We keep getting asked for a wet blasting cabinet, the kind where one person reaches in through gloves and cleans parts with a hand-held gun. The buyers are repair shops and toolrooms that want a satin finish and no dust. I'd like to build 200 a year and sell at about €11,000, so works cost has to stay near €5,500, with no more than €60,000 in tooling. We have our own fabrication, machining and assembly hall, and the usual suppliers around us for sheet metal, castings, plastics, composites, rubber, coating, control panels and catalogue parts.

It has to stand in a bay 1.2 m wide, 1.5 m deep and 2.0 m high with its door shut, not counting anything that lies loose on the floor. The biggest job is a 450 mm cube weighing 50 kg. People blast in short bursts all shift, so the gun must deliver abrasive at once after a pause, and they must see the work without stopping to clean anything. No mist in the room. Opening the door must stop the blasting, and closing it must not start it again. Customers have air at 5 to 7 bar on G1/2, and their compressors can spare 1.4 m³/min of free air. Water is 3 bar on G1/2, power is a five-pin 400 V, 16 A socket, and waste goes to their own settling tank through G1 pipe.

Abrasive slurry eats everything it touches, so plan for wear. Whatever moves the slurry must come out for repair without taking the rest of the cabinet apart, and one fitter must be able to lift it: 25 kg at most.

**Design reasoning**

**What grit, spray and short bursts ask for**

The work floor carries 50 kg, or 491 N, possibly all on one support. Slurry must stay stirred between bursts. Bearings and controls must stay out of the wet, and the parts that wear fastest must be replaceable. The bay sets the layout.

**Decisions**

1. **A pump that never pauses.** A gun that sucks up its own slurry needs no pump, but at every pause its line empties and the abrasive settles. I use a 1.1 kW pump that runs from start to stop. A foot pedal opens only the blast air. A Ø10 nozzle under the pump casing fires part of the flow at the sump floor, onto a 10 mm rubber mat.

2. **Air jet of 4 mm.** At 7 bar gauge it passes 0.0404 × 800,000 Pa × 12.6 × 10⁻⁶ m² / √293 = 0.024 kg/s, about 1.2 m³/min. A 5 mm jet would take 1.85, more than the compressors can spare. The ceramic blast nozzle has an 8 mm bore, and the return screen's slots are 3 mm, so any roundish grain that passes the screen also passes the nozzle.

3. **Pump behind, mist box above it.** The body is 900 wide, 860 deep and 1,800 high. The 525 mm wide pump deck beside it would break the 1.2 m width. The mist box is 350 deep and 400 high. On the roof it would reach 2.2 m; over the pump, with room to lift the pump out below, it reaches 1.7 m. So it hangs on the back wall over the pump.

4. **Bearings above the water.** A submerged motor or shaft seal would run in grit. The pump hangs on a column instead, with its lower bearing 144 mm above the overflow's axis. Two lip seals run on a hardened, replaceable sleeve. Grease fed between them leaves by the lower one and carries grit with it.

5. **Belts, not a motor on top.** The motor weighs 22 kg and the pump about 21. Coupled directly they would be far over 25 kg, and the 258 mm motor would not clear the mist box when lifted. Two A belts on equal Ø100 pulleys carry 7.4 N·m / 0.05 m = 148 N. The pump has its own plate, held by four M8 bolts. It lifts 450 mm, which brings its top to 1,166 mm, under the mist box's lowest floor at 1,220.

6. **Soft wet end.** Casing, cover and impeller are cast polyurethane of 90 Shore A, which gives under grit. The Ø168 impeller at 1,420 rpm has a tip speed of 12.5 m/s. Bolts through soft polyurethane would lose their clamp, so they tighten onto steel tubes 69.5 long through 70 mm of casing and cover.

7. **Moulded body.** A welded stainless cabinet needs no moulds, but knee recess, window recess and door rebate would each add seams to weld and dress on all 200. I lay glass mat and epoxy by hand in open moulds, 6 mm thick. Closed tools of this size make no sense at four bodies a week. The shell is open at the back, so the large inner pieces slide in from there.

8. **Hopper that clears itself.** Its front slopes at 41° and its sides at 65°. A chute facing the front slope leads everything into the screen. The throat to the pump well lies wholly under water, so spray and debris stay out of the well.

9. **Floor.** Slotted 2.5 mm stainless plates lie on four 25 × 25 × 2 tubes. With 491 N in the middle of one tube over 856 mm, the moment is 105 N·m and the stress about 86 MPa, well under the yield of stainless 304, about 210 MPa.

10. **Door at the side.** The front is taken by window and gloves. The opening is 599 × 638 overall, with its upper front corner cut by the window slope. For a 450 mm wide part, 585 mm of height remains. Two toggle clamps squeeze the sponge seal from 13 to 9 mm.

11. **Keeping the view.** A trickle of water and an air-driven wiper clear the middle of the 622 × 304 pane. The wiper's motor needs no voltage near the glass.

12. **Dry room for controls.** A ceiling at 1,664 mm separates chamber and controls. No water line enters the space above it.

13. **Door switch.** A coded magnetic switch breaks both channels of a safety relay, which drops pump, blast air, wiper and wash. Only the start key resets it. The fan runs on to clear the chamber.

14. **Mist.** Air turns down behind a partition, then rises through three washable pads. The fan's 300 m³/h over 0.146 m² of pad gives at most 0.6 m/s; the flow left against the pads' resistance is to be worked out. Caught water drains back to the hopper.

**How the pieces are made**

- Body, hopper, door and mist box: hand-laid epoxy and glass. Walls need draft or loose mould sides; holes are drilled through templates.
- Flat panels: laid on a plate and routed.
- Ledges and ribs: sawn pultruded section.
- Deck, brackets, floor plates and screen: laser-cut, folded where needed, so a change costs no tool.
- Bearing housing: sand-cast iron on one core, both seats bored in one pass.
- Pulleys, shaft, sleeve, air jet: turned.
- Pump casing, cover, impeller, gun: polyurethane cast in simple moulds.
- Gaskets: cut from sheet.

**Bought**

Motor, belts, bearings, seals, blast nozzle, pane and glazing profile, gauntlets, hinges, clamps, wiper, lamps, fan, pads, valves, hoses, enclosure and switchgear.

**Building it from the back inwards**

1. Bond door frame, ribs, ledges and glove collars into the shell.
2. Slide in ceiling, hopper with pump well, then back wall; fill each joint with resin paste.
3. Fit drains and overflow.
4. Hang mist box, bracket, electrical box and fan lid.
5. Bolt the deck to the well; hang the motor; lower in the finished pump; add belts and guard.
6. Fit slurry pipe, hoses, chute, screen and floor.
7. Glaze; fit wiper, lamps, controls and supplies.
8. Fit gloves, gun, door and clamps; connect and test.

**Brief against cabinet**

- Bay of 1,200 × 1,500 × 2,000: met. About 1,045 wide over air inlet and clamps, 1,300 deep from the clamp's grip to the fan cable, 1,810 high.
- 450 mm cube: met, with 585 mm of door height. 50 kg: met for the cube lying flat, at 86 MPa in a floor tube; a part on a narrow foot between two tubes can bend the plate, as one 28 mm web alone would see 491 N × 185 mm / 4 / 29 mm³ = 780 MPa. That needs a thicker plate or a spreader board, then a test.
- Air: the jet takes 1.2 of the 1.4 m³/min; met only if the wiper's share, to be measured, stays under 0.2.
- Abrasive at once after a pause: to be tested.
- View: to be tested. The wiper sweeps a 90° sector, so the pane's edges and corners stay unwiped; if they hide the work, it needs a second arm.
- No mist in the room: to be tested.
- Door stop and no restart: provided by the circuit, to be tested. The pump has no brake and coasts down, out of reach.
- Air, water, power and waste connections: met with G1/2, G1/2, a five-pin 16 A plug and G1; the current is about 3.2 A.
- Pump out alone, under 25 kg: estimated at 21, to be weighed.
- Satin finish and wear: to be tested; wet end, sleeve, seals, mat and nozzle can be replaced.
- 200 a year: the processes suit it; mould capacity is to be proved.
- €5,500 and €60,000: not costed; parts, labour and moulds must be priced before release. Open moulds, laser-cut sheet, catalogue parts and one pulley for both shafts serve them.

Weak spots still open: the sump holds an estimated 28 litres for a 27 litre charge, so there is little reserve; the overflow must go higher, which adds about 2 litres per 10 mm. The impeller runs only 2 mm off the casing floor, and pressure will take some of that; the shroud's bending must be calculated, and the shroud thickened if it touches. The deck's natural frequency is estimated at 30 to 40 Hz against 23.7 Hz running speed, and needs measuring; if they come close, a third leg must go in. The seals need grease every week, which the buyers have yet to be asked about.

design.py (build123d, millimetres) builds the pieces and their assembly, and ends with product, the parts list, where each made piece names the folder of its shop programs. Its other words: bodies: what moves as one, the first standing still; joins: how the copies of a body hold; joints: a tree, each at 0 in the pose drawn; after: joints that move first; stops: copies that meet at the end of a range; loops: pins that close a linkage; couples: gears, screws, belts and cables; followers: pushed along until they touch; order: each copy with the way it comes from, and how far; show: about six seconds of the product at work; along: threaded on before the wire is fixed; carries: the load of its use; yearly: how many are made in a year; spec: the ratings, loads, sizes and flows of such a product; turn: leaves its place by turning; drives: what moves each axis; tools: tool points with their payload; harnesses: wires and cables with their ends, holds and runs, cut to length; fills: oil, gas, sand, potting or vacuum in a vessel, not drawn. Part 1 of 8:

FILE: design.py
"""Manual wet blasting cabinet: glass-fibre body, side door, belt-driven slurry pump, hand gun, air wiper and mist box."""
import functools
import math

from build123d import *


PX, NX, PY, NY, PZ, NZ = (1, 0, 0), (-1, 0, 0), (0, 1, 0), (0, -1, 0), (0, 0, 1), (0, 0, -1)


def sin(a):
    return math.sin(math.radians(a))


def cos(a):
    return math.cos(math.radians(a))


def tan(a):
    return math.tan(math.radians(a))


# ---------------------------------------------------------------- sizes
# Body. x = 0 is its middle, y = 0 its front.
WIDTH, DEPTH, HEIGHT = 900, 860, 1800
WALL = 6  # laminate of body and hopper
THIN_WALL = 4  # laminate of door, tray and mist box
SIDE_X = WIDTH / 2
EDGE_R, CREASE_R, TOP_R, RIM_R = 10, 20, 4, 5
SLOPE_Z = 1280  # where the window slope begins
PANEL_Y, PANEL_Z = 240, 1680  # where it meets the control panel
SLOPE = math.degrees(math.atan2(PANEL_Y, PANEL_Z - SLOPE_Z))
FOOT_FLANGE = 45
BOND_GAP = 3  # between the shell's rough inside and hopper, ceiling and back wall, filled with resin paste
CEILING_LEDGE_L, HOPPER_LEDGE = 590, (10, 820, 40)  # bonded to the side walls from a gauge, they set the heights and carry
RIB_Y, RIB_L, RIB_W, RIB_H, RIB_RIM, RIB_T = (300, 600), 740, 50, 25, 20, 3  # top hats inside the side walls, under the hopper
KNEE_W, KNEE_LOW, KNEE_HIGH = 604, 72, 794  # mouth of the knee recess
KNEE_DEPTH, KNEE_DRAFT, KNEE_ROOF = 158, 10, 44
HATCH_W, HATCH_D, HATCH_Y, HATCH_LAP = 780, 480, 545, 25  # roof hatch over the controls
HATCH_RIM_T = 9  # the roof is laid thicker where the cover's screws bite
TAPE_W, TAPE_T, TAPE_SET = 20, 3, 2  # sponge under covers and lids, free and squeezed
CEILING_Z = 1664  # underside of the chamber's ceiling
LOFT_Z = CEILING_Z + WALL  # floor of the dry room over it
ARCH_W, ARCH_LOW = 520, 60  # opening of the back wall round the pump well
LOFT_DRAIN_X, LOFT_DRAIN_D = 400, 10  # lets condensate out of the room over the ceiling

# Window; s runs up the slope from its foot
WINDOW_S, RECESS_S = 222, 230
RECESS_W, RECESS_H, RECESS_R, RECESS_DEPTH, RECESS_DRAFT = 716, 384, 66, 18, 20
PANE_W, PANE_H, PANE_R, PANE_T = 622, 304, 44, 6
GASKET_WEB, GASKET_LAP, GASKET_RISE = 6, 10, 7
GASKET_GRIP = 0.9  # by which the filler strip presses each lip and each side of the web

# Glove ports and air inlet
PORT_X, PORT_Z = 230, 1042
COLLAR_D, COLLAR_BORE, COLLAR_RISE = 268, 200, 15
SLEEVE_D, SLEEVE_L = 210, 42
GLOVE_WALL, CUFF_SET = 1.5, 1.2  # free, and squeezed by the band
CUFF_L, CUFF_D, CUFF_SEAT = 24, 206, 16  # the cuff is clamped in a groove, behind a bead
GLOVE_WRIST = 580  # from the cuff; the gauntlets are 800 long
INLET_Y, INLET_Z, INLET_SIZE, INLET_OUT, INLET_R, INLET_FLANGE = 168, 1357, 76, 92, 12, 112
INLET_DRAFT = 2

# Side door
RECESS_FRONT, RECESS_REAR, SILL_Z, LINTEL_Z, DOOR_KNEE_Z = 95, 770, 888, 1602, 1274
DOOR_RECESS, DOOR_R, DOOR_GAP = 26, 42, 6
OPENING_INSET = 38
DOOR_SKIN_DEPTH = 13
SEAL_INSET, SEAL_W, SEAL_H = 9, 25, 13  # sponge D section, squeezed to 9
LINER_INSET, LINER_DEPTH, LINER_R = 48, 40, 6
SHED_H, SHED_OUT = 90, 28  # the ramp that leads water back over the sill
DOOR_OPEN, DOOR_WIDEST = 48, 180
HANDLE_Y, HANDLE_Z, HANDLE_PITCH = 252, 1227, 128
HINGE_Z = (1025, 1465)
HINGE_Y = RECESS_REAR - DOOR_GAP / 2
HINGE_L, HINGE_W, HINGE_T, HINGE_KNUCKLE, HINGE_PIN = 100, 75, 3, 12, 7
HINGE_HOLE_X, HINGE_HOLE_PITCH = 26, 36
BACKING_T = 5  # tapped plates bonded behind the laminate
TRAY_FRONT, TRAY_REAR, TRAY_LOW, TRAY_H, TRAY_OUT = 108, 757, 814, 60, 48
TRAY_HIP, TRAY_R = 45, 14  # its ends slope in, and its corners are round
TRAY_DRAIN_Y, TRAY_DRAIN_Z, TRAY_DRAIN_D = (300, 565), 826, 14
DOOR_SWITCH_Y, DOOR_SWITCH_Z, DOOR_SWITCH_L = 400, 1582, 40
MAGNET_D = 14  # it reaches through the liner to the back of the seal, 8 from the switch

# Toggle clamps; points are (toward the door, out from the wall)
CLAMP_EDGE = 46  # from the body's front edge
CLAMP_Z, CLAMP_S = 939, 221  # the lower one by height, the upper one along the slope
CLAMP_HOLES = (26, 26)
BAR_PIVOT, LINK_PIVOT, HANDLE_PIVOT = (12, 20), (-22, 26), (14, 36)  # shut
CLAMP_LINK, CLAMP_REACH, CLAMP_OPEN, CLAMP_PIN = 13, 72, 90, 5

# Control panel
CONTROL_Z = 1734
REGULATOR_X, GAUGE_X, STOP_X, SWITCH_X, GLAND_X = -281, 152, 250, 340, 418
ELBOW_X, ELBOW_Z = 208, 1690
NAMEPLATE_X, NAMEPLATE_W, NAMEPLATE_H = -377, 126, 94
LEGEND_Z, LEGEND_W, LEGEND_H = 1786, 44, 15
LEGEND_SEAT = 0.4  # locates each plate
LEGEND_X = (REGULATOR_X, -GAUGE_X, GAUGE_X, STOP_X, SWITCH_X, GLAND_X)
DEVICE_HOLE = 22.5  # IEC 60947-5-1, 22 mm devices
CONTACT_PITCH, CONTACT_H, CONTACT_ENTRY, STOP_ROD = 10, 38, 36, 30

# Wiper and window wash
WIPER_Z, WIPER_FOOT_X, WIPER_FOOT_UP = 1697, 70, 10
WIPER_S = 442  # the motor's foot is angled: its spindle enters so far up the slope, square to the glass
BOOT_D, BOOT_L, BOOT_SQUEEZE = 22, 28, 2  # a rubber sleeve round its bush presses on the shell
WIPER_BUSH, KNUCKLE_OFF, BLADE_H = 14, 22, 16  # the arm's knuckle stands so far off the glass
WIPER_SWEEP, WIPER_PARK = 45, 10
WIPER_VALVE_AT, WIPER_VALVE_STEM = (26, -10, 108), 12  # the needle valve that sets its speed
BLADE_AT, BLADE_L = 240, 225
WASH_X, WASH_Y, WASH_PORT = 80, 340, 14  # the nozzle hangs on a blind stud and is fed under the ceiling: no water enters the room over it
WASH_VALVE_IN, WASH_VALVE_OUT = 22, 52  # its needle valve, in the chamber's left wall; the ports by their depth
WASH_IN_X, WASH_IN_Z = -319, 1620  # its tube rises outside the back wall and enters the chamber here
WIPER_SOLENOID_AT, WASH_SOLENOID_AT = (ELBOW_X, 345), (895, 830)  # (x, y) on the ceiling; (y, z) on the bracket, under the electrical box
SMALL_VALVE_L, SMALL_VALVE_AXIS, SMALL_VALVE_HOLES, SMALL_VALVE_FOOT, SMALL_COIL, SMALL_COIL_Z = 56, 12, 34, 2, 24, 36

# Hopper, floor and sump
FLOOR_Z, HOPPER_Z, SUMP_Z = 878, 805, 180
LEDGE, RUNNER_H = 16, 10  # the band round the hopper's top, and the runners under its sides
SUMP_FRONT, WELL_R = 745, 140
HOPPER_REAR = DEPTH - 2 * WALL
FRONT_SLOPE, SIDE_SLOPE = [math.degrees(math.atan2(HOPPER_Z - SUMP_Z, run)) for run in (SUMP_FRONT - WALL - LEDGE, SIDE_X - WALL - LEDGE - WELL_R)]
THROAT_H = 160  # the way into the pump well lies under water, so that neither spray nor debris passes
WEAR_MAT_T, WEAR_MAT_NOTCH = 10, (20, 56, 5)  # takes the stirring jet, and brings the floor up to the slurry drain
PUMP_Y, DECK_Z, DECK_T = 1005, 660, 6
WELL_FLANGE, WELL_FLANGE_T, TANK_HOLE, TANK_FLANGE, TANK_STUD = 32, 10, 34, 44, 26
PACKING_T, PACKING_SET = 2, 1.6  # flat rubber gaskets, free and squeezed
WELL_TOP = DECK_Z - PACKING_SET
WELL_BOLTS = [(x, y) for x in (-163, 163) for y in (890, 990)]
BAR_SIZE, BAR_WALL, BAR_R, BAR_L, BAR_Y = 25, 2, 3, WIDTH - 2 * (WALL + BOND_GAP) - 2, (220, 430, 640, 830)
FLOOR_X, FLOOR_W, FLOOR_D, FLOOR_T = -5, 844, 420, 2.5  # off the middle, to lift past the door frame
FLOOR_Y = [BAR_Y[1] + side * (FLOOR_D / 2 + 1) for side in (-1, 1)]
FLOOR_SLOT, FLOOR_SLOTS = (60, 14), (42, 78, 19, 5)  # length and width; pitches and counts
FLOOR_TAB_L, FLOOR_TAB_H, FLOOR_RELIEF = 182, 22, 3  # each plate has a tab at each side, which drops between two bars
FLOOR_TAB_Y = [(near + far) / 2 - y for near, far, y in zip(BAR_Y, BAR_Y[1:], FLOOR_Y)]
FINGER_SLOT_W, FLOOR_NOTCH = 22, 40  # to lift it by; for the riser hose
SCREEN_Y, SCREEN_Z, SCREEN_H, SCREEN_T, SCREEN_MITRE = (BAR_Y[1] + BAR_Y[2]) / 2, 402, 35, 1.5, 1.5  # a dish that lifts straight up between two bars
SCREEN_SLOT, SCREEN_SLOTS = (70, 3), (8, 0, 51, 1)
BAIL_D, BAIL_W, BAIL_H, BAIL_R = 6, 436, 300, 20
CHUTE_HANDLE_AT = 150  # up the chute from its foot
STILL_X, STILL_Y, STILL_LOW, STILL_HIGH = -150, 650, 250, 440  # the still corner from which the overflow draws
DRAINS = [(960, 204), (960, 300)]  # (y, z) in the well's left wall: slurry, water
OVERFLOW, OVERFLOW_ARM, OVERFLOW_GRIP = (-207, 392), 38, 15  # (x, z) in the hopper's back; its elbow

# Slurry pump; heights over the floor
DECK_TOP, PUMP_PLATE_T = DECK_Z + DECK_T, 6  # the pump hangs from a plate of its own, and lifts out through the deck
PUMP_PLATE_W, PUMP_PLATE_FRONT, PUMP_PLATE_REAR, PUMP_HOLE = 280, 138, 160, 256
PUMP_PLATE_BOLTS = [(-124, -122), (124, -122), (-124, 144), (45, 144)]
PUMP_HANDLE_Y, PUMP_HANDLE_PITCH = 108, 100
HOUSING_Z, HOUSING_D, HOUSING_FLANGE, HOUSING_BOLTS, FLANGE_T = 516, 90, 134, 114, 12
HOUSING_H = DECK_TOP - HOUSING_Z
HOUSING_ROOM, HOUSING_ROOM_ENDS, CAST_DRAFT, CAST_FILLET = 68, (46, 108), 6, 5  # cored between the seats
BEARING_BORE, BEARING_D, BEARING_W = 30, 62, 16  # 6206, sealed
BEARING_Z, BEARING_FLOAT = (536, 640), 0.5  # the lower one floats
SHAFT_GROOVE, BORE_GROOVE = (28.6, 1.6), (65, 2.15)  # diameter and width, DIN 471 and DIN 472
CAP_BOLTS, CAP_T, CAP_THREAD_L, CAP_DRILL_L = 76, 5, 14, 17
ABUTMENT_D, SPIGOT_PLAY = 54, 0.08  # of cap and seal carrier
CARRIER_COLLAR, CARRIER_PILOT = (72, 3), (60, 4)  # diameter and height
CARRIER_H = BEARING_Z[0] - HOUSING_Z - BEARING_FLOAT
CARRIER_RING, CARRIER_RING_AT = (58, 2), 14  # O-ring: bore and cord
LIP_SEAL_D, LIP_SEAL_W, SEAL_WEB = 47, 7, 4  # two seals, both lips down: grease fed between them leaves by the lower one and takes the grit with it
WEAR_SLEEVE_D, WEAR_SLEEVE_L = 35, 26  # they run on a hardened sleeve that can be changed
GREASE_Z, GREASE_ANGLE, GREASE_THREAD_L, GREASE_HOLE, GREASE_NIPPLE_AT = FLANGE_T / 2, 150, 10, 2.5, 112  # the nipple stands on the pump plate, beside the guard
LIP_SEAL_AT = (GREASE_Z - SEAL_WEB / 2 - LIP_SEAL_W, GREASE_Z + SEAL_WEB / 2)
RING_SQUEEZE, RING_ROOM = 0.2, 1.35  # of an O-ring's cord; its groove's width in cords
SHAFT_D, SHAFT_COLLAR, SHAFT_SEAT, SHAFT_LAND, HUB_PLAY = 28, 36, BEARING_BORE + 0.01, BEARING_BORE - 0.04, 0.02  # seats 30 k5
SEAT_RELIEF, CENTRE_HOLE = (29.4, 2.5), 5
SLINGER_Z, SLINGER_D, SLINGER_T, SLINGER_SEAT = 498, CARRIER_PILOT[0] - 5, 5, 26  # it sits in a groove, and the column's flange passes over it
COLUMN_D, COLUMN_WALL, COLUMN_FLANGE_T = 76, 3, 6
CASING_Z, CASING_H, CASING_D, CASING_BOLTS, CASING_TURN = 240, 58, 250, 232, 210  # turned so that the delivery rises beside the belt guard
SPACER_D, SPACER_WALL = 10, 1.5  # tubes round the casing's bolts take their clamp, and dowel the casing to its cover
COVER_RING_D, PORT_RING = 216, (24, 2.5)  # O-rings of one cord in both faces of the cover: the large one's middle line; the small one's bore and cord
VOLUTE_H, VOLUTE_R, VOLUTE_GROWTH, EYE_D = 38, 96, 8, 70
COVER_T, CASING_PLATE_T, STRAINER_T, THROTTLE_D = 12, 4, 4, 50  # the intake guard is also the casing's lower clamping plate
STRAINER_SLOT, STRAINER_SLOTS = (50, 4), (8, 56, 13, 2)
COVER_Z = CASING_Z + CASING_H
CASING_SQUEEZE = 0.5  # casing and cover are drawn free: the nuts squeeze them so far before the guard meets the spacers
SPACER_L = CASING_H + COVER_T - CASING_SQUEEZE
COLUMN_Z = COVER_Z + COVER_T + CASING_PLATE_T
COLUMN_L = HOUSING_Z - COLUMN_FLANGE_T - COLUMN_Z
WEEP_D, WEEP_AT = 20, (25, COLUMN_L - 45)
OUTLET_X, OUTLET_Y, OUTLET_W = 94, -45, 20  # the volute ends here, under the delivery pipe and over the stirring nozzle
DELIVERY_Z, ELBOW_RISE, ELBOW_NECK, BARB_L = 702, 20, 16, 32  # the axis of the hose on the delivery elbow
INSERT_GROOVE = (2, 6)  # depth and width
IMPELLER_Z, IMPELLER_D, IMPELLER_H, SHROUD_T, VANES, BACK_VANE_H = 262.5, 168, 30.5, 16, 5, 3  # the shroud holds the vanes off the casing's floor against the pressure behind it
VANE_LINE, VANE_T, BACK_VANE = ((38, 0), (58, 32), (78.5, 58)), 10, (52, 7)  # radius and angle at root, middle and tip
HUB_Z, HUB_H, HUB_D, HUB_BORE = 270, 28, 36, 20
HUB_RECESS = (48, 3)  # in the cover: diameter and depth
HUB_WASHER = (13, 32, 5)  # bore, outside, thickness
SHAFT_TIP, TIP_RELIEF = HUB_Z - 22, (9.4, 4)

# Belt drive: two A belts on equal pulleys
PULLEY_Z, PULLEY_D, PULLEY_W, PULLEY_BORE = 681, 100, 35, 24
GROOVES, GROOVE_W, GROOVE_ANGLE = (10, 25), 13, 34  # A section, ISO 4183
PULLEY_RIM, PULLEY_ROOT, SET_SCREW_REACH = PULLEY_D + 6.6, PULLEY_D - 18, 30
SHAFT_TOP = PULLEY_Z + PULLEY_W
BELT_LENGTH = 843  # A32, on the pitch line
BELT_CENTRES = (BELT_LENGTH - math.pi * PULLEY_D) / 2
BELT_ANGLE, BELT_SLACK, BELT_TAKE_UP = 30, 15, 10  # the motor slides in to let the belts over the rims, and out to tighten them
SLIDE_SIZE, SLIDE_T, SLIDE_BORE, SLIDE_REACH, SLIDE_LUG_W = 136, 4, 42, 108, 60  # the motor's slide plate lies on the deck; its bore clears the key at all the bolts' play
JACK_LUG, JACK_Z, JACK_SCREW_L = (12, 30, 26), 16, 60  # an M8 screw in a lug on the pump plate pushes it away
JACK_AT, SLIDE_LUG_H = PUMP_PLATE_W / 2 - JACK_LUG[0], PUMP_PLATE_T + JACK_LUG[2]
MOTOR_X = BELT_CENTRES * math.cos(math.radians(BELT_ANGLE))
MOTOR_Y = PUMP_Y + BELT_CENTRES * math.sin(math.radians(BELT_ANGLE))
MOTOR_FLANGE, MOTOR_FLANGE_T, MOTOR_BOLTS, MOTOR_SPIGOT = 200, 11, 165, 130  # IEC 90 B5
MOTOR_D, MOTOR_L, COWL_L = 174, 258, 70
TERMINAL_BOX_OUT, TERMINAL_BOX_DOWN, TERMINAL_BOX_W, TERMINAL_BOX_H = 164, 122, 128, 146
DECK_LEFT, DECK_W, DECK_REAR, PUMP_LIFT = -200, 525, 1240, 450
LEGS, LEG_SIZE, LEG_WALL, LEG_R = [(125, 1220), (300, 1026)], 30, 3, 5  # welded under it at both sides of the motor
SOLE_Z, SOLE_SIZE, SOLE_T = 40, 42, 8
LEG_L = DECK_Z - SOLE_Z - SOLE_T
FOOT_D, FOOT_H, FOOT_STUD = 50, 20, 50  # levelling feet, M10
DECK_EARTH = (295, 975)  # M4, on a spot that is kept bare
GUARD_X, GUARD_Y, GUARD_W, GUARD_D, GUARD_H, GUARD_R, GUARD_DRAFT = 120, 1071, 384, 294, 260, 18, 2
GUARD_FLANGE = (408, 338, 10)  # width, depth and corner
GUARD_HOLES = [(90, -158), (185, -158), (-160, 158), (185, 158)]  # all outside the deck's gasket

# Mist box
MIST_W, MIST_D, MIST_Z, MIST_H, MIST_R, MIST_FLANGE = 600, 350, 1290, 400, 16, 24  # high enough for the pump to be lifted out under it
LID_H, LID_GRIP = MIST_H + TAPE_SET, THIN_WALL + TAPE_SET + WALL
MIST_BOLT_X, MIST_BOLT_Z = 240, (1330, 1630)
MIST_DRAIN_X, MIST_FALL, MIST_SUMP = -220, 70, 60  # its floor falls to a drain, from which a hose leads back to the hopper
RETURN_BORE, RETURN_BEND, RETURN_REACH = 25, 130, 30
VENT_W, VENT_H, VENT_Z = 300, 180, 1500
VENT_R, TRIM_T, TRIM_LAP = 20, 2, 10  # a rubber channel closes the joint of back wall and mist box round it
BAFFLE_W, BAFFLE_H, BAFFLE_OUT, BAFFLE_RIM, BAFFLE_Z = 370, 280, 40, 20, 1350
PARTITION_Y, PARTITION_GAP = 100, 90
PAD_Z, PAD_H, PAD_LEDGE, PAD_LEDGE_T = 1410, 100, 20, 3
PAD_PITCH, PAD_SQUEEZE = 197, 2  # three pads side by side, cut a little over their room
GRID_W, GRID_D, GRID_T, GRID_FLANGE, GRID_FLANGE_L = 584, 230, 1.5, 15, 540  # they lie on it
GRID_OPENING, GRID_OPENINGS = (52, 60, 6), (60, 68, 9, 3)  # width, depth and corner; pitches and counts
PAD_PORT, PAD_HATCH, PAD_HATCH_T = (220, 110, 10), (264, 172, 12), 2  # width, height and corner; the pads come out here to be washed
PAD_HATCH_SCREWS, HATCH_BACKING = (160, 144), (200, 24)
STAR_D, STAR_HUB, STAR_H, STAR_STUD, STAR_LOBES = 32, 14, 20, 16, 7  # DIN 6336, M6
FAN_Y, FAN_SIZE, FAN_T, FAN_PITCH, FAN_BORE, FAN_HUB, FAN_FLANGE = 1085, 150, 50, 130, 144, 72, 5
GRILLE_WIRE, GRILLE_GAP, GRILLE_RINGS, GRILLE_RISE = 1.6, 6, 9, 5  # too narrow for a finger

# Hoses and gun
HOSE_D, HOSE_BORE, HOSE_CLAMPED, AIR_HOSE_D = 33, 19, 31, 19
PIPE_X, PIPE_Y, PIPE_LOW, PIPE_Z, PIPE_END_X, PIPE_BEND = 298, 775, 1470, 1590, 100, 57
HANGER_X, PIPE_WALL = (135, 215), 2
SOCKET_D, SOCKET_L, SOCKET_LAP = 30, 28, 12
BEAD_H, BEAD_L, TAIL_D, TAIL_COLLAR = 1.2, 8, 25, 6  # each hose tail ends in a bead, behind which the clip sits
TAIL_Z = PIPE_LOW - TAIL_COLLAR  # where the riser hose ends
RISER_X, RISER_Y = 346, 790  # where the riser hose passes the floor
RISER_BEND, GROMMET_HOLE, GROMMET_D, GROMMET_LIP = 130, 42, 48, 3  # it and the return hose pass the back wall in grommets
GUN_TIP, GUN_HEADING, GUN_DIP, GUN_ROLL = (464, 527, 903), 20, 56, 69
GUN_D, GUN_L, GUN_REAR_D, NOSE, NOSE_L = 42, 112, 38, (36, 2), 18  # the nose's thread is M36 x 2
GUN_CAP_D, GUN_CAP_L, GUN_CAP_LIP, GUN_CAP_BORE = 48, 38, 3, 14
BRANCH_AT, BRANCH_ANGLE, BRANCH_L, BRANCH_BORE = 96, 19, 96, 14
GRIP_AT, GRIP_OUT, GRIP_RAKE, GRIP_T = 62, 47, 14, 22
LUG_T, LUG_W, LUG_PITCH = 8, 38, 20
NOZZLE_BORE, NOZZLE_D, NOZZLE_L, NOZZLE_RING, RINSE_BORE = 8, 20, 35, (17, 1.5), 2
NOZZLE_SEAT, MIXER_D, NOSE_RELIEF = NOZZLE_D + 0.2, 17, 4
JET_BORE, JET_L, JET_D, JET_SEAT_D, JET_SEAT_L, JET_HEAD = 4, 102, 8, 14, 50, (22, 20)
JET_FEED_D, JET_FEED_L, JET_THREAD_L, JET_RELIEF, JET_RING, JET_RING_AT = 7, 60, 14, (14.4, 3), (11.5, 1.5), 32
AGITATOR_D, AGITATOR_L, AGITATOR_BORE, AGITATOR_FEED, AGITATOR_COLLAR = 20, 16, 10, (17, 6), (26, 12)  # feed and collar: diameter and length
RINSE_X, RINSE_Y = -365, 330  # the rinse gun lies beside the left glove
RINSE_AXIS, RINSE_KNEE, RINSE_TIP, RINSE_BEND = 9, 170, 45, 35  # its lance
RINSE_SPOOL, RINSE_STROKE = 8, 5  # its thumb valve
FEED_X, FEED_Y = 100, 715  # blast air through the ceiling
COIL_Z, COIL_H, COIL_BORE = 26, 44, 12  # of the air solenoid valve
AIR_X, WATER_X, WATER_Z = -405, -385, 930  # supplies in the back wall
CONDENSATE_X, CONDENSATE_Z = -425, 100  # the air filter drains by a tube down the back wall, past the electrical box
TUBE_D, TUBE_BORE, PILOT_D, PILOT_BORE = 12, 8, 6, 4  # push-in tubes
FITTING_L, FITTING_BRANCH_AT, FITTING_BRANCH_L = 36, 20, 26
UNION_L, G12_GRIP = 36, 13
LAMP_Y, LAMP_L, LAMP_D, LAMP_AXIS, LAMP_CLAMPS, LAMP_HOLES = (400, 580), 540, 40, 32, 514, 62
LAMP_CLAMP_W, LAMP_SHIELD_T = 20, 1.5  # a clear sleeve between the clamps takes the wear

# Electrical box on the mist box's left side
BOX_Y, BOX_Z, BOX_W, BOX_H, BOX_DEPTH, BOX_DOOR, BOX_T = 1045, 1280, 300, 500, 132, 18, 1.2
BOX_LIP, BOX_COLLAR, BOX_SEAL_W, BOX_SEAL_T, BOX_HINGE_PITCH = 12, 12, 8, 7, 360  # the collar squeezes the door's foam seal by 2.2
BOX_BOLTS, BOX_LUG_W, BOX_LUG_T = (140, 532), 30, 3  # it hangs on outside lugs, so that no bolt enters it
BOX_STUDS, BOX_STUD_H = (240, 450), 12
BRACKET_Z, BRACKET_H, BRACKET_L, BRACKET_FOOT, BRACKET_T = 800, 360, 340, 75, 3  # takes its lower lugs, the wash solenoid and the cables' ties
BRACKET_CORNER, BRACKET_R, BRACKET_BOLT_AT, BRACKET_BOLT_Z = 150, 12, 45, (130, 310)
PLATE_W, PLATE_H, PLATE_T = 270, 470, 2
LATCH_X, LATCH_L, LATCH_CAM, LATCH_SPINDLE = 110, 18, 35, 12
DUCT_W, MIDDLE_DUCT_W, SHORT_DUCT_L, DUCT_H, DUCT_T = 25, 40, 100, 60, 1.5
DUCT_SLOT, DUCT_PITCH, DUCT_BARB, DUCT_SCREW_END = 10, 20, 0.6, 30
DUCT_X, DUCT_Y = (PLATE_W - DUCT_W) / 2, (170, -25, -190)  # an upright one at each side; a level one over, between and under the rails
MAINS_DEPTH, CONTROL_DEPTH = 14, 47  # mains wires lie on the ducts' floor, 24 V wires under their covers
DRESSED_BEND = 1  # what a rounded corner takes off a wire's length
EARTH_BAR, EARTH_BAR_AT, EARTH_WAYS, EARTH_PITCH, EARTH_SCREWS = (60, 9, 9), (-64, 222), 5, 7.5, 48
PLUG_X, PLUG_Y, PLUG_D = -380, 1200, 64  # the mains plug lies on the floor behind
RAIL_L, RAIL_H, RAIL_SCREWS = PLATE_W - 2 * DUCT_W, 7.5, 200
RAIL_Y = [(high + low) / 2 for high, low in zip(DUCT_Y, DUCT_Y[1:])]
ISOLATOR_UP, ISOLATOR_OUT, CAM_D, CAM_L, CAM_SQUARE = 85, 100, 12, 34, 4
JUNCTION_NETS = ("0V", "RUN", "RUN", "ENABLED", "ENABLED", "0V", "ENABLED", "0V", "HOLD", "START", "+24V", "+24V", "0V",
                 "S12", "S22", "S11", "S21", "DOOR1", "DOOR2", "S22", "S12")  # the poles of X5; plug-in bridges join those of one net
TERMINAL_W, STRIPS = 5.2, {"X1": 3, "X2": 4, "X3": 5, "X4": 11, "X5": len(JUNCTION_NETS)}  # poles for fan, motor, mains and controls, and on the ceiling
JUNCTION_X, JUNCTION_Y = 260, 510  # a third rail, on the ceiling, gathers the 24 V cables
CABLE_D, THIN_CABLE_D, CONDUIT_BORE, CONDUIT_D = 11, 7, 10, 14
CEILING_GLANDS = [(375, 400), (335, 720)]  # lamps, door switch
CONTROL_GLAND_X = -346  # in the back wall
FAN_GLAND_X, FAN_GLAND_Z = -90, 1630  # in the mist box's rear wall
CABLE_CLIP_X, CABLE_CLIP_Y, CABLE_CLIP_REACH, CABLE_CLIP_T = (-180, -48), 1176, 16, 1.5  # under the pump deck
TIE_MOUNT, TIE_MOUNT_H, STAND_OFF_H = 25, 7, 40
TIES = {  # bonded mounts for cable ties: what each sits on, where, the way it faces, and the way the cable runs
    **{f"wash {k}": ("Back wall", (WASH_IN_X, DEPTH, z), PY, PZ) for k, z in enumerate(range(1025, 1600, 150), 1)},
    **{f"condensate {k}": ("Back wall", (CONDENSATE_X, DEPTH, z), PY, PZ) for k, z in enumerate(range(1445, CONDENSATE_Z, -250), 1)},
    **{f"control {k}": ("Back wall", (CONTROL_GLAND_X, DEPTH, z), PY, PZ) for k, z in enumerate(range(995, 1600, 138), 1)},
    **{f"control {k}": ("Ceiling", (x, y, LOFT_Z), PZ, PX) for k, (x, y) in enumerate(((-150, 610), (170, 660)), 6)},
    "wash 5": ("Ceiling", (-390, 610, CEILING_Z), NZ, (sin(15), cos(15), 0)),
    **{f"wash {k}": ("Ceiling", (x, WASH_Y, CEILING_Z), NZ, PX) for k, x in enumerate((-215, -80), 6)},
    "solenoid": ("Ceiling", (90, 585, LOFT_Z), PZ, PX),
    "lamps": ("Ceiling", (-335, 490, CEILING_Z), NZ, PY),
    **{f"door {k}": ("Ceiling", (335, y, CEILING_Z), NZ, PY) for k, y in enumerate((480, 600), 1)},
    "door 3": ("Ceiling", (320, 630, LOFT_Z), PZ, PY),
    "fan 1": ("Box bracket", (-MIST_W / 2, 1178, 975), NX, PY),
    **{f"fan {k}": ("Mist box", (-150, DEPTH + MIST_D, z), PY, PZ) for k, z in enumerate(range(1310, 1600, 135), 2)},
    "motor": ("Box bracket", (-MIST_W / 2, 1090, 925), NX, PY)}
STAND_OFFS = {"drip loop": ("Box bracket", (-MIST_W / 2, 928, 900), NX, PY), "top loop": ("Mist box", (-MIST_W / 2, 925, 1662), NX, PZ)}  # tall ones, for the control cable
# What stands on the rails: width, height, depth, height of the front, depth of the shoulders, poles, width of the toggle
TERMINAL, END_CLIP = (TERMINAL_W, 48, 42, 33, 31.5, 1, 0), (5, 48, 28, 24, 12, 0, 0)
POWER_ROW = [(71, 85, 68, 45, 44, 4, 62), (45, 89, 76, 45, 50, 3, 18), (18, 85, 68, 45, 44, 1, 12), (22.5, 85, 68, 45, 44, 3, 0), (36, 90, 91, 45, 60, 4, 0)]
CONTROL_ROW = [(45, 58, 73, 35, 51, 5, 0), (45, 76, 111, 45, 60, 6, 0)]
STRIP_ROW = [(poles * TERMINAL_W, *TERMINAL[1:]) for poles in STRIPS.values()]
RAIL_ROWS = [[END_CLIP, *row, END_CLIP] for row in (POWER_ROW, CONTROL_ROW + STRIP_ROW[:-1], STRIP_ROW[-1:])]

# Foot switch, on the floor in front
PEDAL_X, PEDAL_Y, PEDAL_W, PEDAL_L, PEDAL_H = 440, -420, 65, 90, 30
PEDAL_PIVOT = (0, PEDAL_L / 2 - 7, PEDAL_H - 8)

# ISO 228 pipe threads: major diameter, pitch
G18, G14, G38, G12, G1 = (9.728, 0.907), (13.157, 1.337), (16.662, 1.337), (20.955, 1.814), (33.249, 2.309)
PORTS_G = {G14: (11.8, 14, 18), G38: (15.25, 16, 20), G12: (19.1, 16, 20)}  # tapping drill, depth of the thread, depth of the hole
# Metric fasteners by thread
CLEAR = {4: 4.5, 5: 5.5, 6: 6.6, 8: 9, 10: 11}
PITCH = {4: 0.7, 5: 0.8, 6: 1, 8: 1.25, 10: 1.5, 12: 1.75}
FLATS = {4: 7, 5: 8, 6: 10, 8: 13, 10: 16, 12: 18}
BOLT_HEAD = {6: 4, 8: 5.3, 10: 6.4}
NUT_H = {4: 3.2, 5: 4.7, 6: 5.2, 8: 6.8, 10: 8.4, 12: 10.8}
PAN_HEAD = {4: (8, 3.1), 4.2: (8, 3.4), 5: (9.5, 3.7), 6: (12, 4.6)}
SEALING_WASHER, SEALING_T = {4: 12, 5: 14, 6: 16, 8: 22, 12: 20, 21: 30}, 2  # rubber-faced, on what passes the wall of a wet room
LOCK_WASHER = (8.1, 14.8, 2)  # DIN 127, pressed flat
WASHER = {4: (4.3, 9, 0.8), 5: (5.3, 10, 1), 6: (6.4, 12, 1.6), 8: (8.4, 16, 1.6), 10: (10.5, 20, 2)}

# ---------------------------------------------------------------- helpers
UP, DOWN = (Align.CENTER, Align.CENTER, Align.MIN), (Align.CENTER, Align.CENTER, Align.MAX)
CUT = Mode.SUBTRACT
FLIP = Rot(180, 0, 0)


def at(origin, z_dir, x_dir=None):
    """A place whose z points along z_dir."""
    return Plane(origin=origin, x_dir=x_dir or (PY if z_dir[0] else PX), z_dir=z_dir).location


def grid(across, along):
    """Four holes on a rectangle."""
    return [(x * across / 2, y * along / 2) for x in (-1, 1) for y in (-1, 1)]


def ring(diameter, count, start=45):
    """Holes on a circle."""
    return [(diameter / 2 * cos(start + k * 360 / count), diameter / 2 * sin(start + k * 360 / count)) for k in range(count)]


def both_halves(*half):
    """A section that is the same at both sides of its upright axis."""
    return [*half, *[(-x, y) for x, y in reversed(half)]]


def turned(*profile):
    """A solid of revolution about z through the points (radius, z)."""
    with BuildPart() as body:
        with BuildSketch(Plane.XZ):
            Polygon(*profile, align=None)
        revolve(axis=Axis.Z)
    return body.part


def sleeve(bore, outside, low, high):
    """A plain ring about z."""
    return turned((bore / 2, low), (outside / 2, low), (outside / 2, high), (bore / 2, high))


def hexagon(flats, low, high):
    """A hexagon about z with its corners turned off."""
    edge = min(0.06 * flats, (high - low) / 4)
    with BuildPart() as body:
        with BuildSketch(Plane.XY.offset(low)):
            RegularPolygon(flats / 2, 6, major_radius=False)
        extrude(amount=high - low)
        add(turned((0, low), (0.49 * flats, low), (0.59 * flats, low + edge), (0.59 * flats, high - edge), (0.49 * flats, high), (0, high)), mode=Mode.INTERSECT)
    return body.part


def port(size):
    """The room of a blind ISO 228 port, from its mouth at z = 0 downward."""
    drill, threaded, deep = PORTS_G[size]
    return turned((0, 0), (size[0] / 2, 0), (size[0] / 2, -threaded), (drill / 2, -threaded), (drill / 2, -deep), (0, -deep - drill / 2 / tan(59)))


def ring_groove(bore, o_ring, middle):
    """Root diameter and sides of the groove for an O-ring that seals in a bore."""
    cord = o_ring[1]
    width = round(RING_ROOM * cord, 1)
    return bore - 2 * (1 - RING_SQUEEZE) * cord, middle - width / 2, middle + width / 2


def groove(root, low, high):
    """The room of a groove round z."""
    return sleeve(root, root + 20, low, high)


def rod(start, end, diameter):
    """A round bar from point to point."""
    way = Vector(end) - Vector(start)
    return Solid.make_cylinder(diameter / 2, way.length, Plane(origin=start, z_dir=way))


def rounded(plane, width, height, radius):
    """A rectangle with round corners about the origin of a plane."""
    with BuildSketch(plane) as outline:
        RectangleRounded(width, height, radius)
    return outline.sketch


# ---------------------------------------------------------------- faces that carry pieces
SLOPE_FACE = Plane(origin=(0, 0, SLOPE_Z), x_dir=PX, z_dir=(0, -cos(SLOPE), sin(SLOPE)))
SIDE_FACE = Plane(origin=(SIDE_X, RECESS_REAR, SILL_Z), x_dir=PY, z_dir=PX)


def on_slope(s, depth=0):
    """The plane at depth under the slope, with its origin s up the slope."""
    return Plane(SLOPE_FACE.location * Pos(0, s, -depth))


def on_panel(x, z=CONTROL_Z):
    """A place on the control panel, z toward the operator."""
    return at((x, PANEL_Y, z), NY)


def on_door(y, z):
    """A point of the side wall, from the lower rear corner of the door's recess."""
    return (y - RECESS_REAR, z - SILL_Z)


CLAMPS = [at((SIDE_X, CLAMP_EDGE, CLAMP_Z), PX),
          at(on_slope(CLAMP_S, CLAMP_EDGE * cos(SLOPE)).origin + Vector(SIDE_X, 0, 0), PX, (0, cos(SLOPE), -sin(SLOPE)))]
HINGES = [at((SIDE_X, HINGE_Y, z), PX) for z in HINGE_Z]
HINGE_ROW = (-HINGE_HOLE_PITCH, 0, HINGE_HOLE_PITCH)
HANDLE_SCREWS = [on_door(HANDLE_Y, HANDLE_Z + side * HANDLE_PITCH / 2) for side in (-1, 1)]
HATCH_SCREWS = [(x * (HATCH_W + HATCH_LAP) / 2, y * (HATCH_D + HATCH_LAP) / 2) for x in (-1, 0, 1) for y in (-1, 0, 1) if x or y]
LAMP_SCREWS = [(x, lamp + y) for lamp in LAMP_Y for x, y in grid(LAMP_CLAMPS, LAMP_HOLES)]
JUNCTION_SCREWS = [(JUNCTION_X + side * RAIL_SCREWS / 2, JUNCTION_Y) for side in (-1, 1)]
WIPER_SOLENOID, WASH_SOLENOID = Pos(*WIPER_SOLENOID_AT, LOFT_Z) * Rot(0, 0, 90), at((-MIST_W / 2, *WASH_SOLENOID_AT), NX, PZ)
WIPER_SOLENOID_SEATS, WASH_SOLENOID_SEATS = [[valve * Pos(0, side * SMALL_VALVE_HOLES / 2) for side in (-1, 1)] for valve in (WIPER_SOLENOID, WASH_SOLENOID)]
WIPER_MOTOR, WIPER = on_panel(0, WIPER_Z), on_slope(WIPER_S).location  # its foot; its spindle
NEEDLE = at((-SIDE_X, WASH_Y, WASH_IN_Z), NX)
WET_END = Pos(0, PUMP_Y) * Rot(0, 0, CASING_TURN)
DELIVERY_X, DELIVERY_Y, _ = (WET_END * Pos(OUTLET_X, OUTLET_Y)).position
GROMMETS = [at((x, DEPTH - WALL, DELIVERY_Z), PY) for x in (DELIVERY_X, MIST_DRAIN_X)]
PUMP_HANDLE_SCREWS = grid(PUMP_HANDLE_PITCH, 2 * PUMP_HANDLE_Y)
MIST_BOLTS = [(side * MIST_BOLT_X, z) for z in MIST_BOLT_Z for side in (-1, 1)]
BRACKET_BOLTS = [(BRACKET_BOLT_AT - MIST_W / 2, BRACKET_Z + z) for z in BRACKET_BOLT_Z]
LID_BOLTS = [(side * (MIST_W + MIST_FLANGE) / 2, y) for side in (-1, 1) for y in (40, MIST_D - 40)] + [(x, MIST_D + MIST_FLANGE / 2) for x in (-240, 0, 240)]
GUARD_SCREWS = [(GUARD_X + x, GUARD_Y + y) for x, y in GUARD_HOLES]
CLIP_SCREWS = [(x, CABLE_CLIP_Y + CABLE_CLIP_REACH) for x in CABLE_CLIP_X]
CAP_SCREWS, CASING_SCREWS = ring(CAP_BOLTS, 4, 0), ring(CASING_BOLTS, 6, 0)  # the pump's outlet passes between two of the latter
BOX = at((-MIST_W / 2, BOX_Y, BOX_Z), NX, NY)
FAN_GLAND = at((FAN_GLAND_X, DEPTH + MIST_D, FAN_GLAND_Z), PY)
PORTS = [at((side * PORT_X, 0, PORT_Z), NY) for side in (-1, 1)]
DRAIN_PORTS, OVERFLOW_PORT = [at((-WELL_R - WALL, y, z), NX) for y, z in DRAINS], at((OVERFLOW[0], DEPTH - WALL, OVERFLOW[1]), PY, NZ)
TANK_PORTS = DRAIN_PORTS + [OVERFLOW_PORT]
MIST, MIST_PORT = Pos(0, DEPTH, MIST_Z), at((MIST_DRAIN_X, DEPTH + MIST_D / 2, MIST_Z - MIST_FALL), NZ)
PAD_ACCESS = at((0, DEPTH + MIST_D, PAD_Z + GRID_T + PAD_H / 2), PY)
PAD_HATCH_SEATS = [PAD_ACCESS * Pos(x, y) for x, y in grid(*PAD_HATCH_SCREWS)]
HATCH_BACKING_HOLES = [(side * PAD_HATCH_SCREWS[0] / 2, 0) for side in (-1, 1)]


# ---------------------------------------------------------------- body
def door_outline(inset, plane=Plane.XY, radius=None):
    """The outline of the door's recess, drawn in by inset."""
    front, knee = on_door(RECESS_FRONT + inset, DOOR_KNEE_Z - inset * tan(SLOPE / 2))
    top = LINTEL_Z - SILL_Z - inset
    with BuildSketch(plane) as outline:
        Polygon((-inset, inset), (-inset, top), (front + (top - knee) * tan(SLOPE), top), (front, knee), (front, inset), align=None)
        fillet(outline.vertices(), radius or max(DOOR_R - inset, 30 - inset / 2))
    return outline.sketch


def knee_recess(grow):
    """The room of the knee recess, larger all round by grow."""
    with BuildPart() as recess:
        for y in (-20, KNEE_DEPTH + grow):
            draft = y * tan(KNEE_DRAFT) - grow / cos(KNEE_DRAFT)
            low, high = KNEE_LOW + draft, KNEE_HIGH - y * tan(KNEE_ROOF) + grow / cos(KNEE_ROOF)
            with BuildSketch(Plane.XZ.offset(-y)):
                with Locations((0, (low + high) / 2)):
                    Rectangle(KNEE_W - 2 * draft, high - low)
        loft(ruled=True)
        fillet(recess.edges().filter_by_position(Axis.Y, 0, DEPTH), RIM_R + grow)
    return recess.part


@functools.cache
def body_form(inset):
    """The outside of the body (inset 0) or the room in it (inset WALL)."""
    drop = inset * tan(SLOPE / 2)
    with BuildPart() as form:
        with BuildSketch(Plane.YZ) as profile:
            Polygon((inset, inset), (DEPTH, inset), (DEPTH, HEIGHT - inset), (PANEL_Y + inset, HEIGHT - inset),
                    (PANEL_Y + inset, PANEL_Z - drop), (inset, SLOPE_Z - drop), align=None)
            fillet(profile.vertices().group_by(Axis.Y)[1], CREASE_R - inset)
            fillet(profile.vertices().group_by(Axis.Y)[-2], RIM_R + inset)
        extrude(amount=SIDE_X - inset, both=True)
        sides = form.edges().filter_by(lambda e: abs(e.center().X) > 1 and e.center().Y < PANEL_Y + 20)
        fillet(sides, EDGE_R - inset)
        if not inset:
            fillet(form.edges().group_by(Axis.Z)[-1].filter_by_position(Axis.Y, 0, DEPTH - 1), TOP_R)
        add(knee_recess(inset), mode=CUT)
        grow = inset / cos(RECESS_DRAFT)
        floor = grow - (RECESS_DEPTH + inset) * tan(RECESS_DRAFT)
        loft([rounded(on_slope(RECESS_S, depth), RECESS_W + 2 * more, RECESS_H + 2 * more, RECESS_R + more)
              for depth, more in ((0, grow), (RECESS_DEPTH + inset, floor))], ruled=True, mode=CUT)  # window recess
        if not inset:
            extrude(door_outline(0, SIDE_FACE), DOOR_RECESS, dir=NX, mode=CUT)
            fillet([edge for face in form.faces() for wire in face.inner_wires() for edge in wire.edges()], RIM_R)  # rims of the three recesses
    return form.part


# What is drilled in each moulding: the diameter, the wall that it passes and the places of its mouths
SHELL_HOLES = [(3.3, HATCH_RIM_T, [Pos(x, HATCH_Y + y, HEIGHT) for x, y in HATCH_SCREWS]),
               (43, WALL, [on_panel(x) for x in (REGULATOR_X, -GAUGE_X, GAUGE_X)]),
               (DEVICE_HOLE, WALL, [on_panel(STOP_X), on_panel(SWITCH_X)]),
               (16.5, WALL, [on_panel(GLAND_X)]),
               (WIPER_BUSH + 0.5, WALL, [WIPER]),
               (12.5, WALL, [on_panel(ELBOW_X, ELBOW_Z), NEEDLE]),
               (CLEAR[6], WALL, [WIPER_MOTOR * Pos(side * WIPER_FOOT_X, WIPER_FOOT_UP) for side in (-1, 1)]),
               (CLEAR[5], WALL, [clamp * Pos(x, y) for clamp in CLAMPS for x, y in grid(*CLAMP_HOLES)]),
               (CLEAR[5], WALL, [hinge * Pos(HINGE_HOLE_X, y) for hinge in HINGES for y in HINGE_ROW]),
               (TRAY_DRAIN_D, WALL, [at((SIDE_X, y, TRAY_DRAIN_Z), PX) for y in TRAY_DRAIN_Y])]
FRAME_HOLES = [(12.5, WALL, [Pos(*on_door(DOOR_SWITCH_Y, DOOR_SWITCH_Z), -DOOR_RECESS)])]
CEILING_HOLES = [(diameter, WALL, [Pos(x, y, WALL) for x, y in places]) for diameter, places in (
    (CLEAR[4], JUNCTION_SCREWS + [(seat.position.X, seat.position.Y) for seat in WIPER_SOLENOID_SEATS]), (CLEAR[5], LAMP_SCREWS), (CLEAR[8], [(x, PIPE_Y) for x in HANGER_X]),
    (12.5, [(WASH_X, WASH_Y)]), (16.5, CEILING_GLANDS), (21.5, [(FEED_X, FEED_Y)]))]
SKIN_HOLES = [(CLEAR[6], LINER_DEPTH - THIN_WALL, [Pos(x, y) for x, y in HANDLE_SCREWS]),
              (CLEAR[5], THIN_WALL, [Pos(*on_door(HINGE_Y - HINGE_HOLE_X, z + step)) for z in HINGE_Z for step in HINGE_ROW])]
LINER_HOLES = [(CLEAR[6], THIN_WALL, [at((x, y, -LINER_DEPTH), NZ) for x, y in HANDLE_SCREWS]),
               (MAGNET_D + 0.5, THIN_WALL, [Pos(*on_door(DOOR_SWITCH_Y, DOOR_SWITCH_Z), -DOOR_SKIN_DEPTH)])]
SEAM_HOLES = [(TRAY_DRAIN_D, BOND_GAP, [at((SIDE_X - WALL, y, TRAY_DRAIN_Z), PX) for y in TRAY_DRAIN_Y])]
HOPPER_HOLES = [(TRAY_DRAIN_D, LEDGE - BOND_GAP, [at((SIDE_X - WALL - BOND_GAP, y, TRAY_DRAIN_Z), PX) for y in TRAY_DRAIN_Y]),
                (TANK_HOLE, WALL, [OVERFLOW_PORT]), (GROMMET_HOLE, WALL, GROMMETS)]
WELL_HOLES = [(CLEAR[8], WELL_FLANGE_T, [Pos(x, y, WELL_TOP) for x, y in WELL_BOLTS]), (TANK_HOLE, WALL, DRAIN_PORTS)]
MIST_HOLES = [(CLEAR[6], WALL, [Pos(x, y, MIST_H) for x, y in LID_BOLTS]),
              (CLEAR[6], THIN_WALL, [MIST.inverse() * BOX * Pos(x, y) for x, y in grid(*BOX_BOLTS) if y > 0]),
              (CLEAR[8], THIN_WALL, [at((x, 0, z - MIST_Z), NY) for x, z in MIST_BOLTS]),
              (CLEAR[6], THIN_WALL, [MIST.inverse() * seat for seat in PAD_HATCH_SEATS]),
              (16.5, THIN_WALL, [MIST.inverse() * FAN_GLAND]),
              (TANK_HOLE, THIN_WALL, [MIST.inverse() * MIST_PORT])]


def drill_through(holes):
    """Drills the piece that is being built."""
    for diameter, wall, places in holes:
        with Locations(*places):
            Hole(diameter / 2, wall + 1)


def make_shell(holes=SHELL_HOLES):
    with BuildPart() as shell:
        add(body_form(0))
        add(body_form(WALL), mode=CUT)
        extrude(rounded(Plane((0, DEPTH / 2, 0)), WIDTH - 2 * FOOT_FLANGE, DEPTH - 2 * FOOT_FLANGE, 30), WALL, mode=CUT)  # open base
        extrude(rounded(Plane((0, HATCH_Y, HEIGHT - WALL)), HATCH_W + 2 * HATCH_LAP, HATCH_D + 2 * HATCH_LAP, 12), WALL - HATCH_RIM_T)
        extrude(rounded(Plane((0, HATCH_Y, HEIGHT)), HATCH_W, HATCH_D, 30), -HATCH_RIM_T, mode=CUT)
        extrude(rounded(on_slope(WINDOW_S), PANE_W + 2 * GASKET_WEB, PANE_H + 2 * GASKET_WEB, PANE_R + GASKET_WEB), -2 * RECESS_DEPTH, mode=CUT)
        extrude(rounded(Plane(at((-SIDE_X, INLET_Y, INLET_Z), NX)), INLET_SIZE + 1, INLET_SIZE + 1, INLET_R), -WALL, mode=CUT)
        with BuildSketch(*[Plane(on_panel(x, LEGEND_Z)) for x in LEGEND_X]):
            RectangleRounded(LEGEND_W + 1, LEGEND_H + 1, 2)
        extrude(amount=-LEGEND_SEAT, mode=CUT)
        with Locations(*PORTS):
            Hole((SLEEVE_D + 1) / 2, WALL)
        drill_through(holes)
    return shell.part

def make_door_frame(holes=FRAME_HOLES):
    """The rebate that the door seals in, laminated behind the side wall; z = 0 is the wall's outside."""
    with BuildPart() as frame:
        extrude(door_outline(-WALL, Plane.XY.offset(-WALL)), DOOR_RECESS, dir=NZ)
        extrude(door_outline(0), DOOR_RECESS, dir=NZ, mode=CUT)
        extrude(door_outline(OPENING_INSET), DOOR_RECESS + WALL, dir=NZ, mode=CUT)
        drill_through(holes)
    return frame.part


RIB_SECTION = both_halves((RIB_W / 2 - RIB_T, RIB_H - RIB_T), (RIB_W / 2 - RIB_T, 0), (RIB_W / 2 + RIB_RIM, 0), (RIB_W / 2 + RIB_RIM, RIB_T), (RIB_W / 2, RIB_T), (RIB_W / 2, RIB_H))


def make_wall_rib():
    with BuildPart() as rib:
        with BuildSketch():
            Polygon(*RIB_SECTION, align=None)
        extrude(amount=RIB_L)
    return rib.part


def back_outline(gap):
    """The opening in the shell's back, less that gap at the sides and the top."""
    with BuildSketch() as outline:
        with Locations((0, WALL)):
            Rectangle(WIDTH - 2 * (WALL + gap), HEIGHT - 2 * WALL - gap, align=(Align.CENTER, Align.MIN))
    return outline.sketch


def make_back_wall():
    with BuildPart() as wall:
        with BuildSketch():
            add(back_outline(BOND_GAP))
            with Locations((0, (ARCH_LOW + DECK_Z + 1) / 2)):
                RectangleRounded(ARCH_W, DECK_Z + 1 - ARCH_LOW, 30, mode=CUT)
            with Locations((0, VENT_Z)):
                RectangleRounded(VENT_W, VENT_H, VENT_R, mode=CUT)
            with Locations(*MIST_BOLTS, *BRACKET_BOLTS):
                Circle(CLEAR[8] / 2, mode=CUT)
            with Locations((AIR_X, CONTROL_Z), (WATER_X, WATER_Z)):
                Circle(21.5 / 2, mode=CUT)
            with Locations((CONTROL_GLAND_X, CONTROL_Z)):
                Circle(20.5 / 2, mode=CUT)
            with Locations((WASH_IN_X, WASH_IN_Z)):
                Circle(12.5 / 2, mode=CUT)
            with Locations((DELIVERY_X, DELIVERY_Z), (MIST_DRAIN_X, DELIVERY_Z)):
                Circle(GROMMET_HOLE / 2, mode=CUT)
            with Locations((LOFT_DRAIN_X, LOFT_Z + LOFT_DRAIN_D / 2)):
                Circle(LOFT_DRAIN_D / 2, mode=CUT)
        extrude(amount=WALL)
    return wall.part


def make_back_seam():
    with BuildPart() as seam:
        extrude(back_outline(0) - back_outline(BOND_GAP), WALL, dir=PZ)
    return seam.part


def ceiling_form(gap):
    """A slab that keeps that gap to the shell's sides and slope."""
    with BuildPart() as form:
        for z in (0, WALL):
            front = (CEILING_Z + z - SLOPE_Z) * tan(SLOPE) + (WALL + gap) / cos(SLOPE)
            with BuildSketch(Plane((0, DEPTH - WALL, z))):
                Rectangle(WIDTH - 2 * (WALL + gap), DEPTH - WALL - front, align=(Align.CENTER, Align.MAX))
        loft(ruled=True)
    return form.part


def make_ceiling(holes=CEILING_HOLES):  # keeps the spray from the controls
    with BuildPart() as ceiling:
        add(ceiling_form(BOND_GAP))
        drill_through(holes)
    return ceiling.part


def make_ceiling_seam():
    with BuildPart() as seam:
        add(ceiling_form(-WALL))
        add(Pos(0, 0, -CEILING_Z) * body_form(WALL), mode=Mode.INTERSECT)
        add(ceiling_form(BOND_GAP), mode=CUT)
    return seam.part


def angle_ledge(length):
    """A length of pultruded angle along y."""
    with BuildPart() as ledge:
        with BuildSketch(Plane.XZ):
            Polygon((0, 0), (0, PAD_LEDGE), (PAD_LEDGE_T, PAD_LEDGE), (PAD_LEDGE_T, PAD_LEDGE_T), (PAD_LEDGE, PAD_LEDGE_T), (PAD_LEDGE, 0), align=None)
        extrude(amount=length / 2, both=True)
    return ledge.part


def make_ceiling_ledge():
    return angle_ledge(CEILING_LEDGE_L)


def make_hopper_ledge():
    with BuildPart() as ledge:
        Box(*HOPPER_LEDGE)
    return ledge.part


def make_roof_cover():
    with BuildPart() as cover:
        with BuildSketch():
            RectangleRounded(HATCH_W + 2 * HATCH_LAP, HATCH_D + 2 * HATCH_LAP, 12)
            with Locations(*HATCH_SCREWS):
                Circle(2.5, mode=CUT)
        extrude(amount=THIN_WALL)
    return cover.part


def make_roof_seal():
    with BuildPart() as seal:
        with BuildSketch():
            RectangleRounded(HATCH_W + HATCH_LAP + TAPE_W, HATCH_D + HATCH_LAP + TAPE_W, 10)
            Rectangle(HATCH_W + HATCH_LAP - TAPE_W, HATCH_D + HATCH_LAP - TAPE_W, mode=CUT)
            with Locations(*HATCH_SCREWS):
                Circle(2.5, mode=CUT)
        extrude(amount=-TAPE_T)
    return seal.part


def make_vent_seal():
    def edge(more):
        return rounded(Plane.XY, VENT_W + 2 * more, VENT_H + 2 * more, VENT_R + more)

    grip = (WALL + THIN_WALL) / 2 - 0.3  # its lips press
    with BuildPart() as seal:
        extrude(edge(TRIM_LAP) - edge(-TRIM_T), grip + TRIM_T, both=True)
        fillet(seal.edges().group_by(Axis.Z)[0] + seal.edges().group_by(Axis.Z)[-1], TRIM_T - 0.5)
        extrude(edge(2 * TRIM_LAP) - edge(0), grip, both=True, mode=CUT)
    return seal.part


def make_glove_collar():
    bore, rim, bead, seat, cuff = COLLAR_BORE / 2, COLLAR_D / 2, SLEEVE_D / 2, CUFF_D / 2, CUFF_L - SLEEVE_L
    with BuildPart() as collar:
        with BuildSketch(Plane.XZ):
            with BuildLine():
                Polyline((rim, 0), (bead, 0), (bead, cuff + 3), (seat, cuff), (seat, cuff - CUFF_SEAT), (bead, cuff - CUFF_SEAT - 3),
                         (bead, -SLEEVE_L), (bore, -SLEEVE_L), (bore, 0))
                RadiusArc((bore, 0), (bore + COLLAR_RISE, COLLAR_RISE), COLLAR_RISE)
                TangentArc((bore + COLLAR_RISE, COLLAR_RISE), (rim, 0), tangent=(1, 0))
            make_face()
        revolve(axis=Axis.Z)
    return collar.part


def glove_form(inset):
    cuff, bead, hand = CUFF_D / 2 + CUFF_SET, SLEEVE_D / 2 + GLOVE_WALL, FLOOR_Z + FLOOR_T + 23 - PORT_Z
    knuckles = GLOVE_WRIST + 100
    rows = [(0, 0, cuff, cuff), (CUFF_SEAT, 0, cuff, cuff), (CUFF_SEAT + 3, 0, bead, bead), (CUFF_L + 4, 0, bead, bead), (100, -24, 92, 88), (200, -66, 82, 72),
            (320, -104, 74, 54), (460, -120, 64, 40), (GLOVE_WRIST, hand + 6, 50, 27), (GLOVE_WRIST + 60, hand, 58, 22), (knuckles + 10 - inset, hand, 62, 22)]  # y, z, half width, half height
    with BuildPart() as form:
        for y, z, wide, high in rows:
            with BuildSketch(Plane.XZ.offset(-y)):
                with Locations((0, z)):
                    Ellipse(wide - inset, high - inset)
        loft(ruled=True)
        fingers = [((x, knuckles, hand), PY, length) for x, length in ((-39, 70), (-13, 88), (13, 95), (39, 86))]
        for root, way, length in fingers + [((25, knuckles - 68, hand), (sin(55), cos(55), 0), 90)]:
            with BuildSketch(Plane(origin=root, x_dir=way, z_dir=PZ)) as finger:
                Rectangle(length - inset, 12 - inset, align=(Align.MIN, Align.MIN))
                fillet(finger.vertices().group_by(Axis.X)[-1].sort_by(Axis.Y)[-1], 10 - inset)
            revolve(axis=Axis(root, way))
    return form.part


@functools.cache
def make_left_glove():
    with BuildPart() as glove:
        add(glove_form(0))
        add(glove_form(GLOVE_WALL), mode=CUT)
    return glove.part
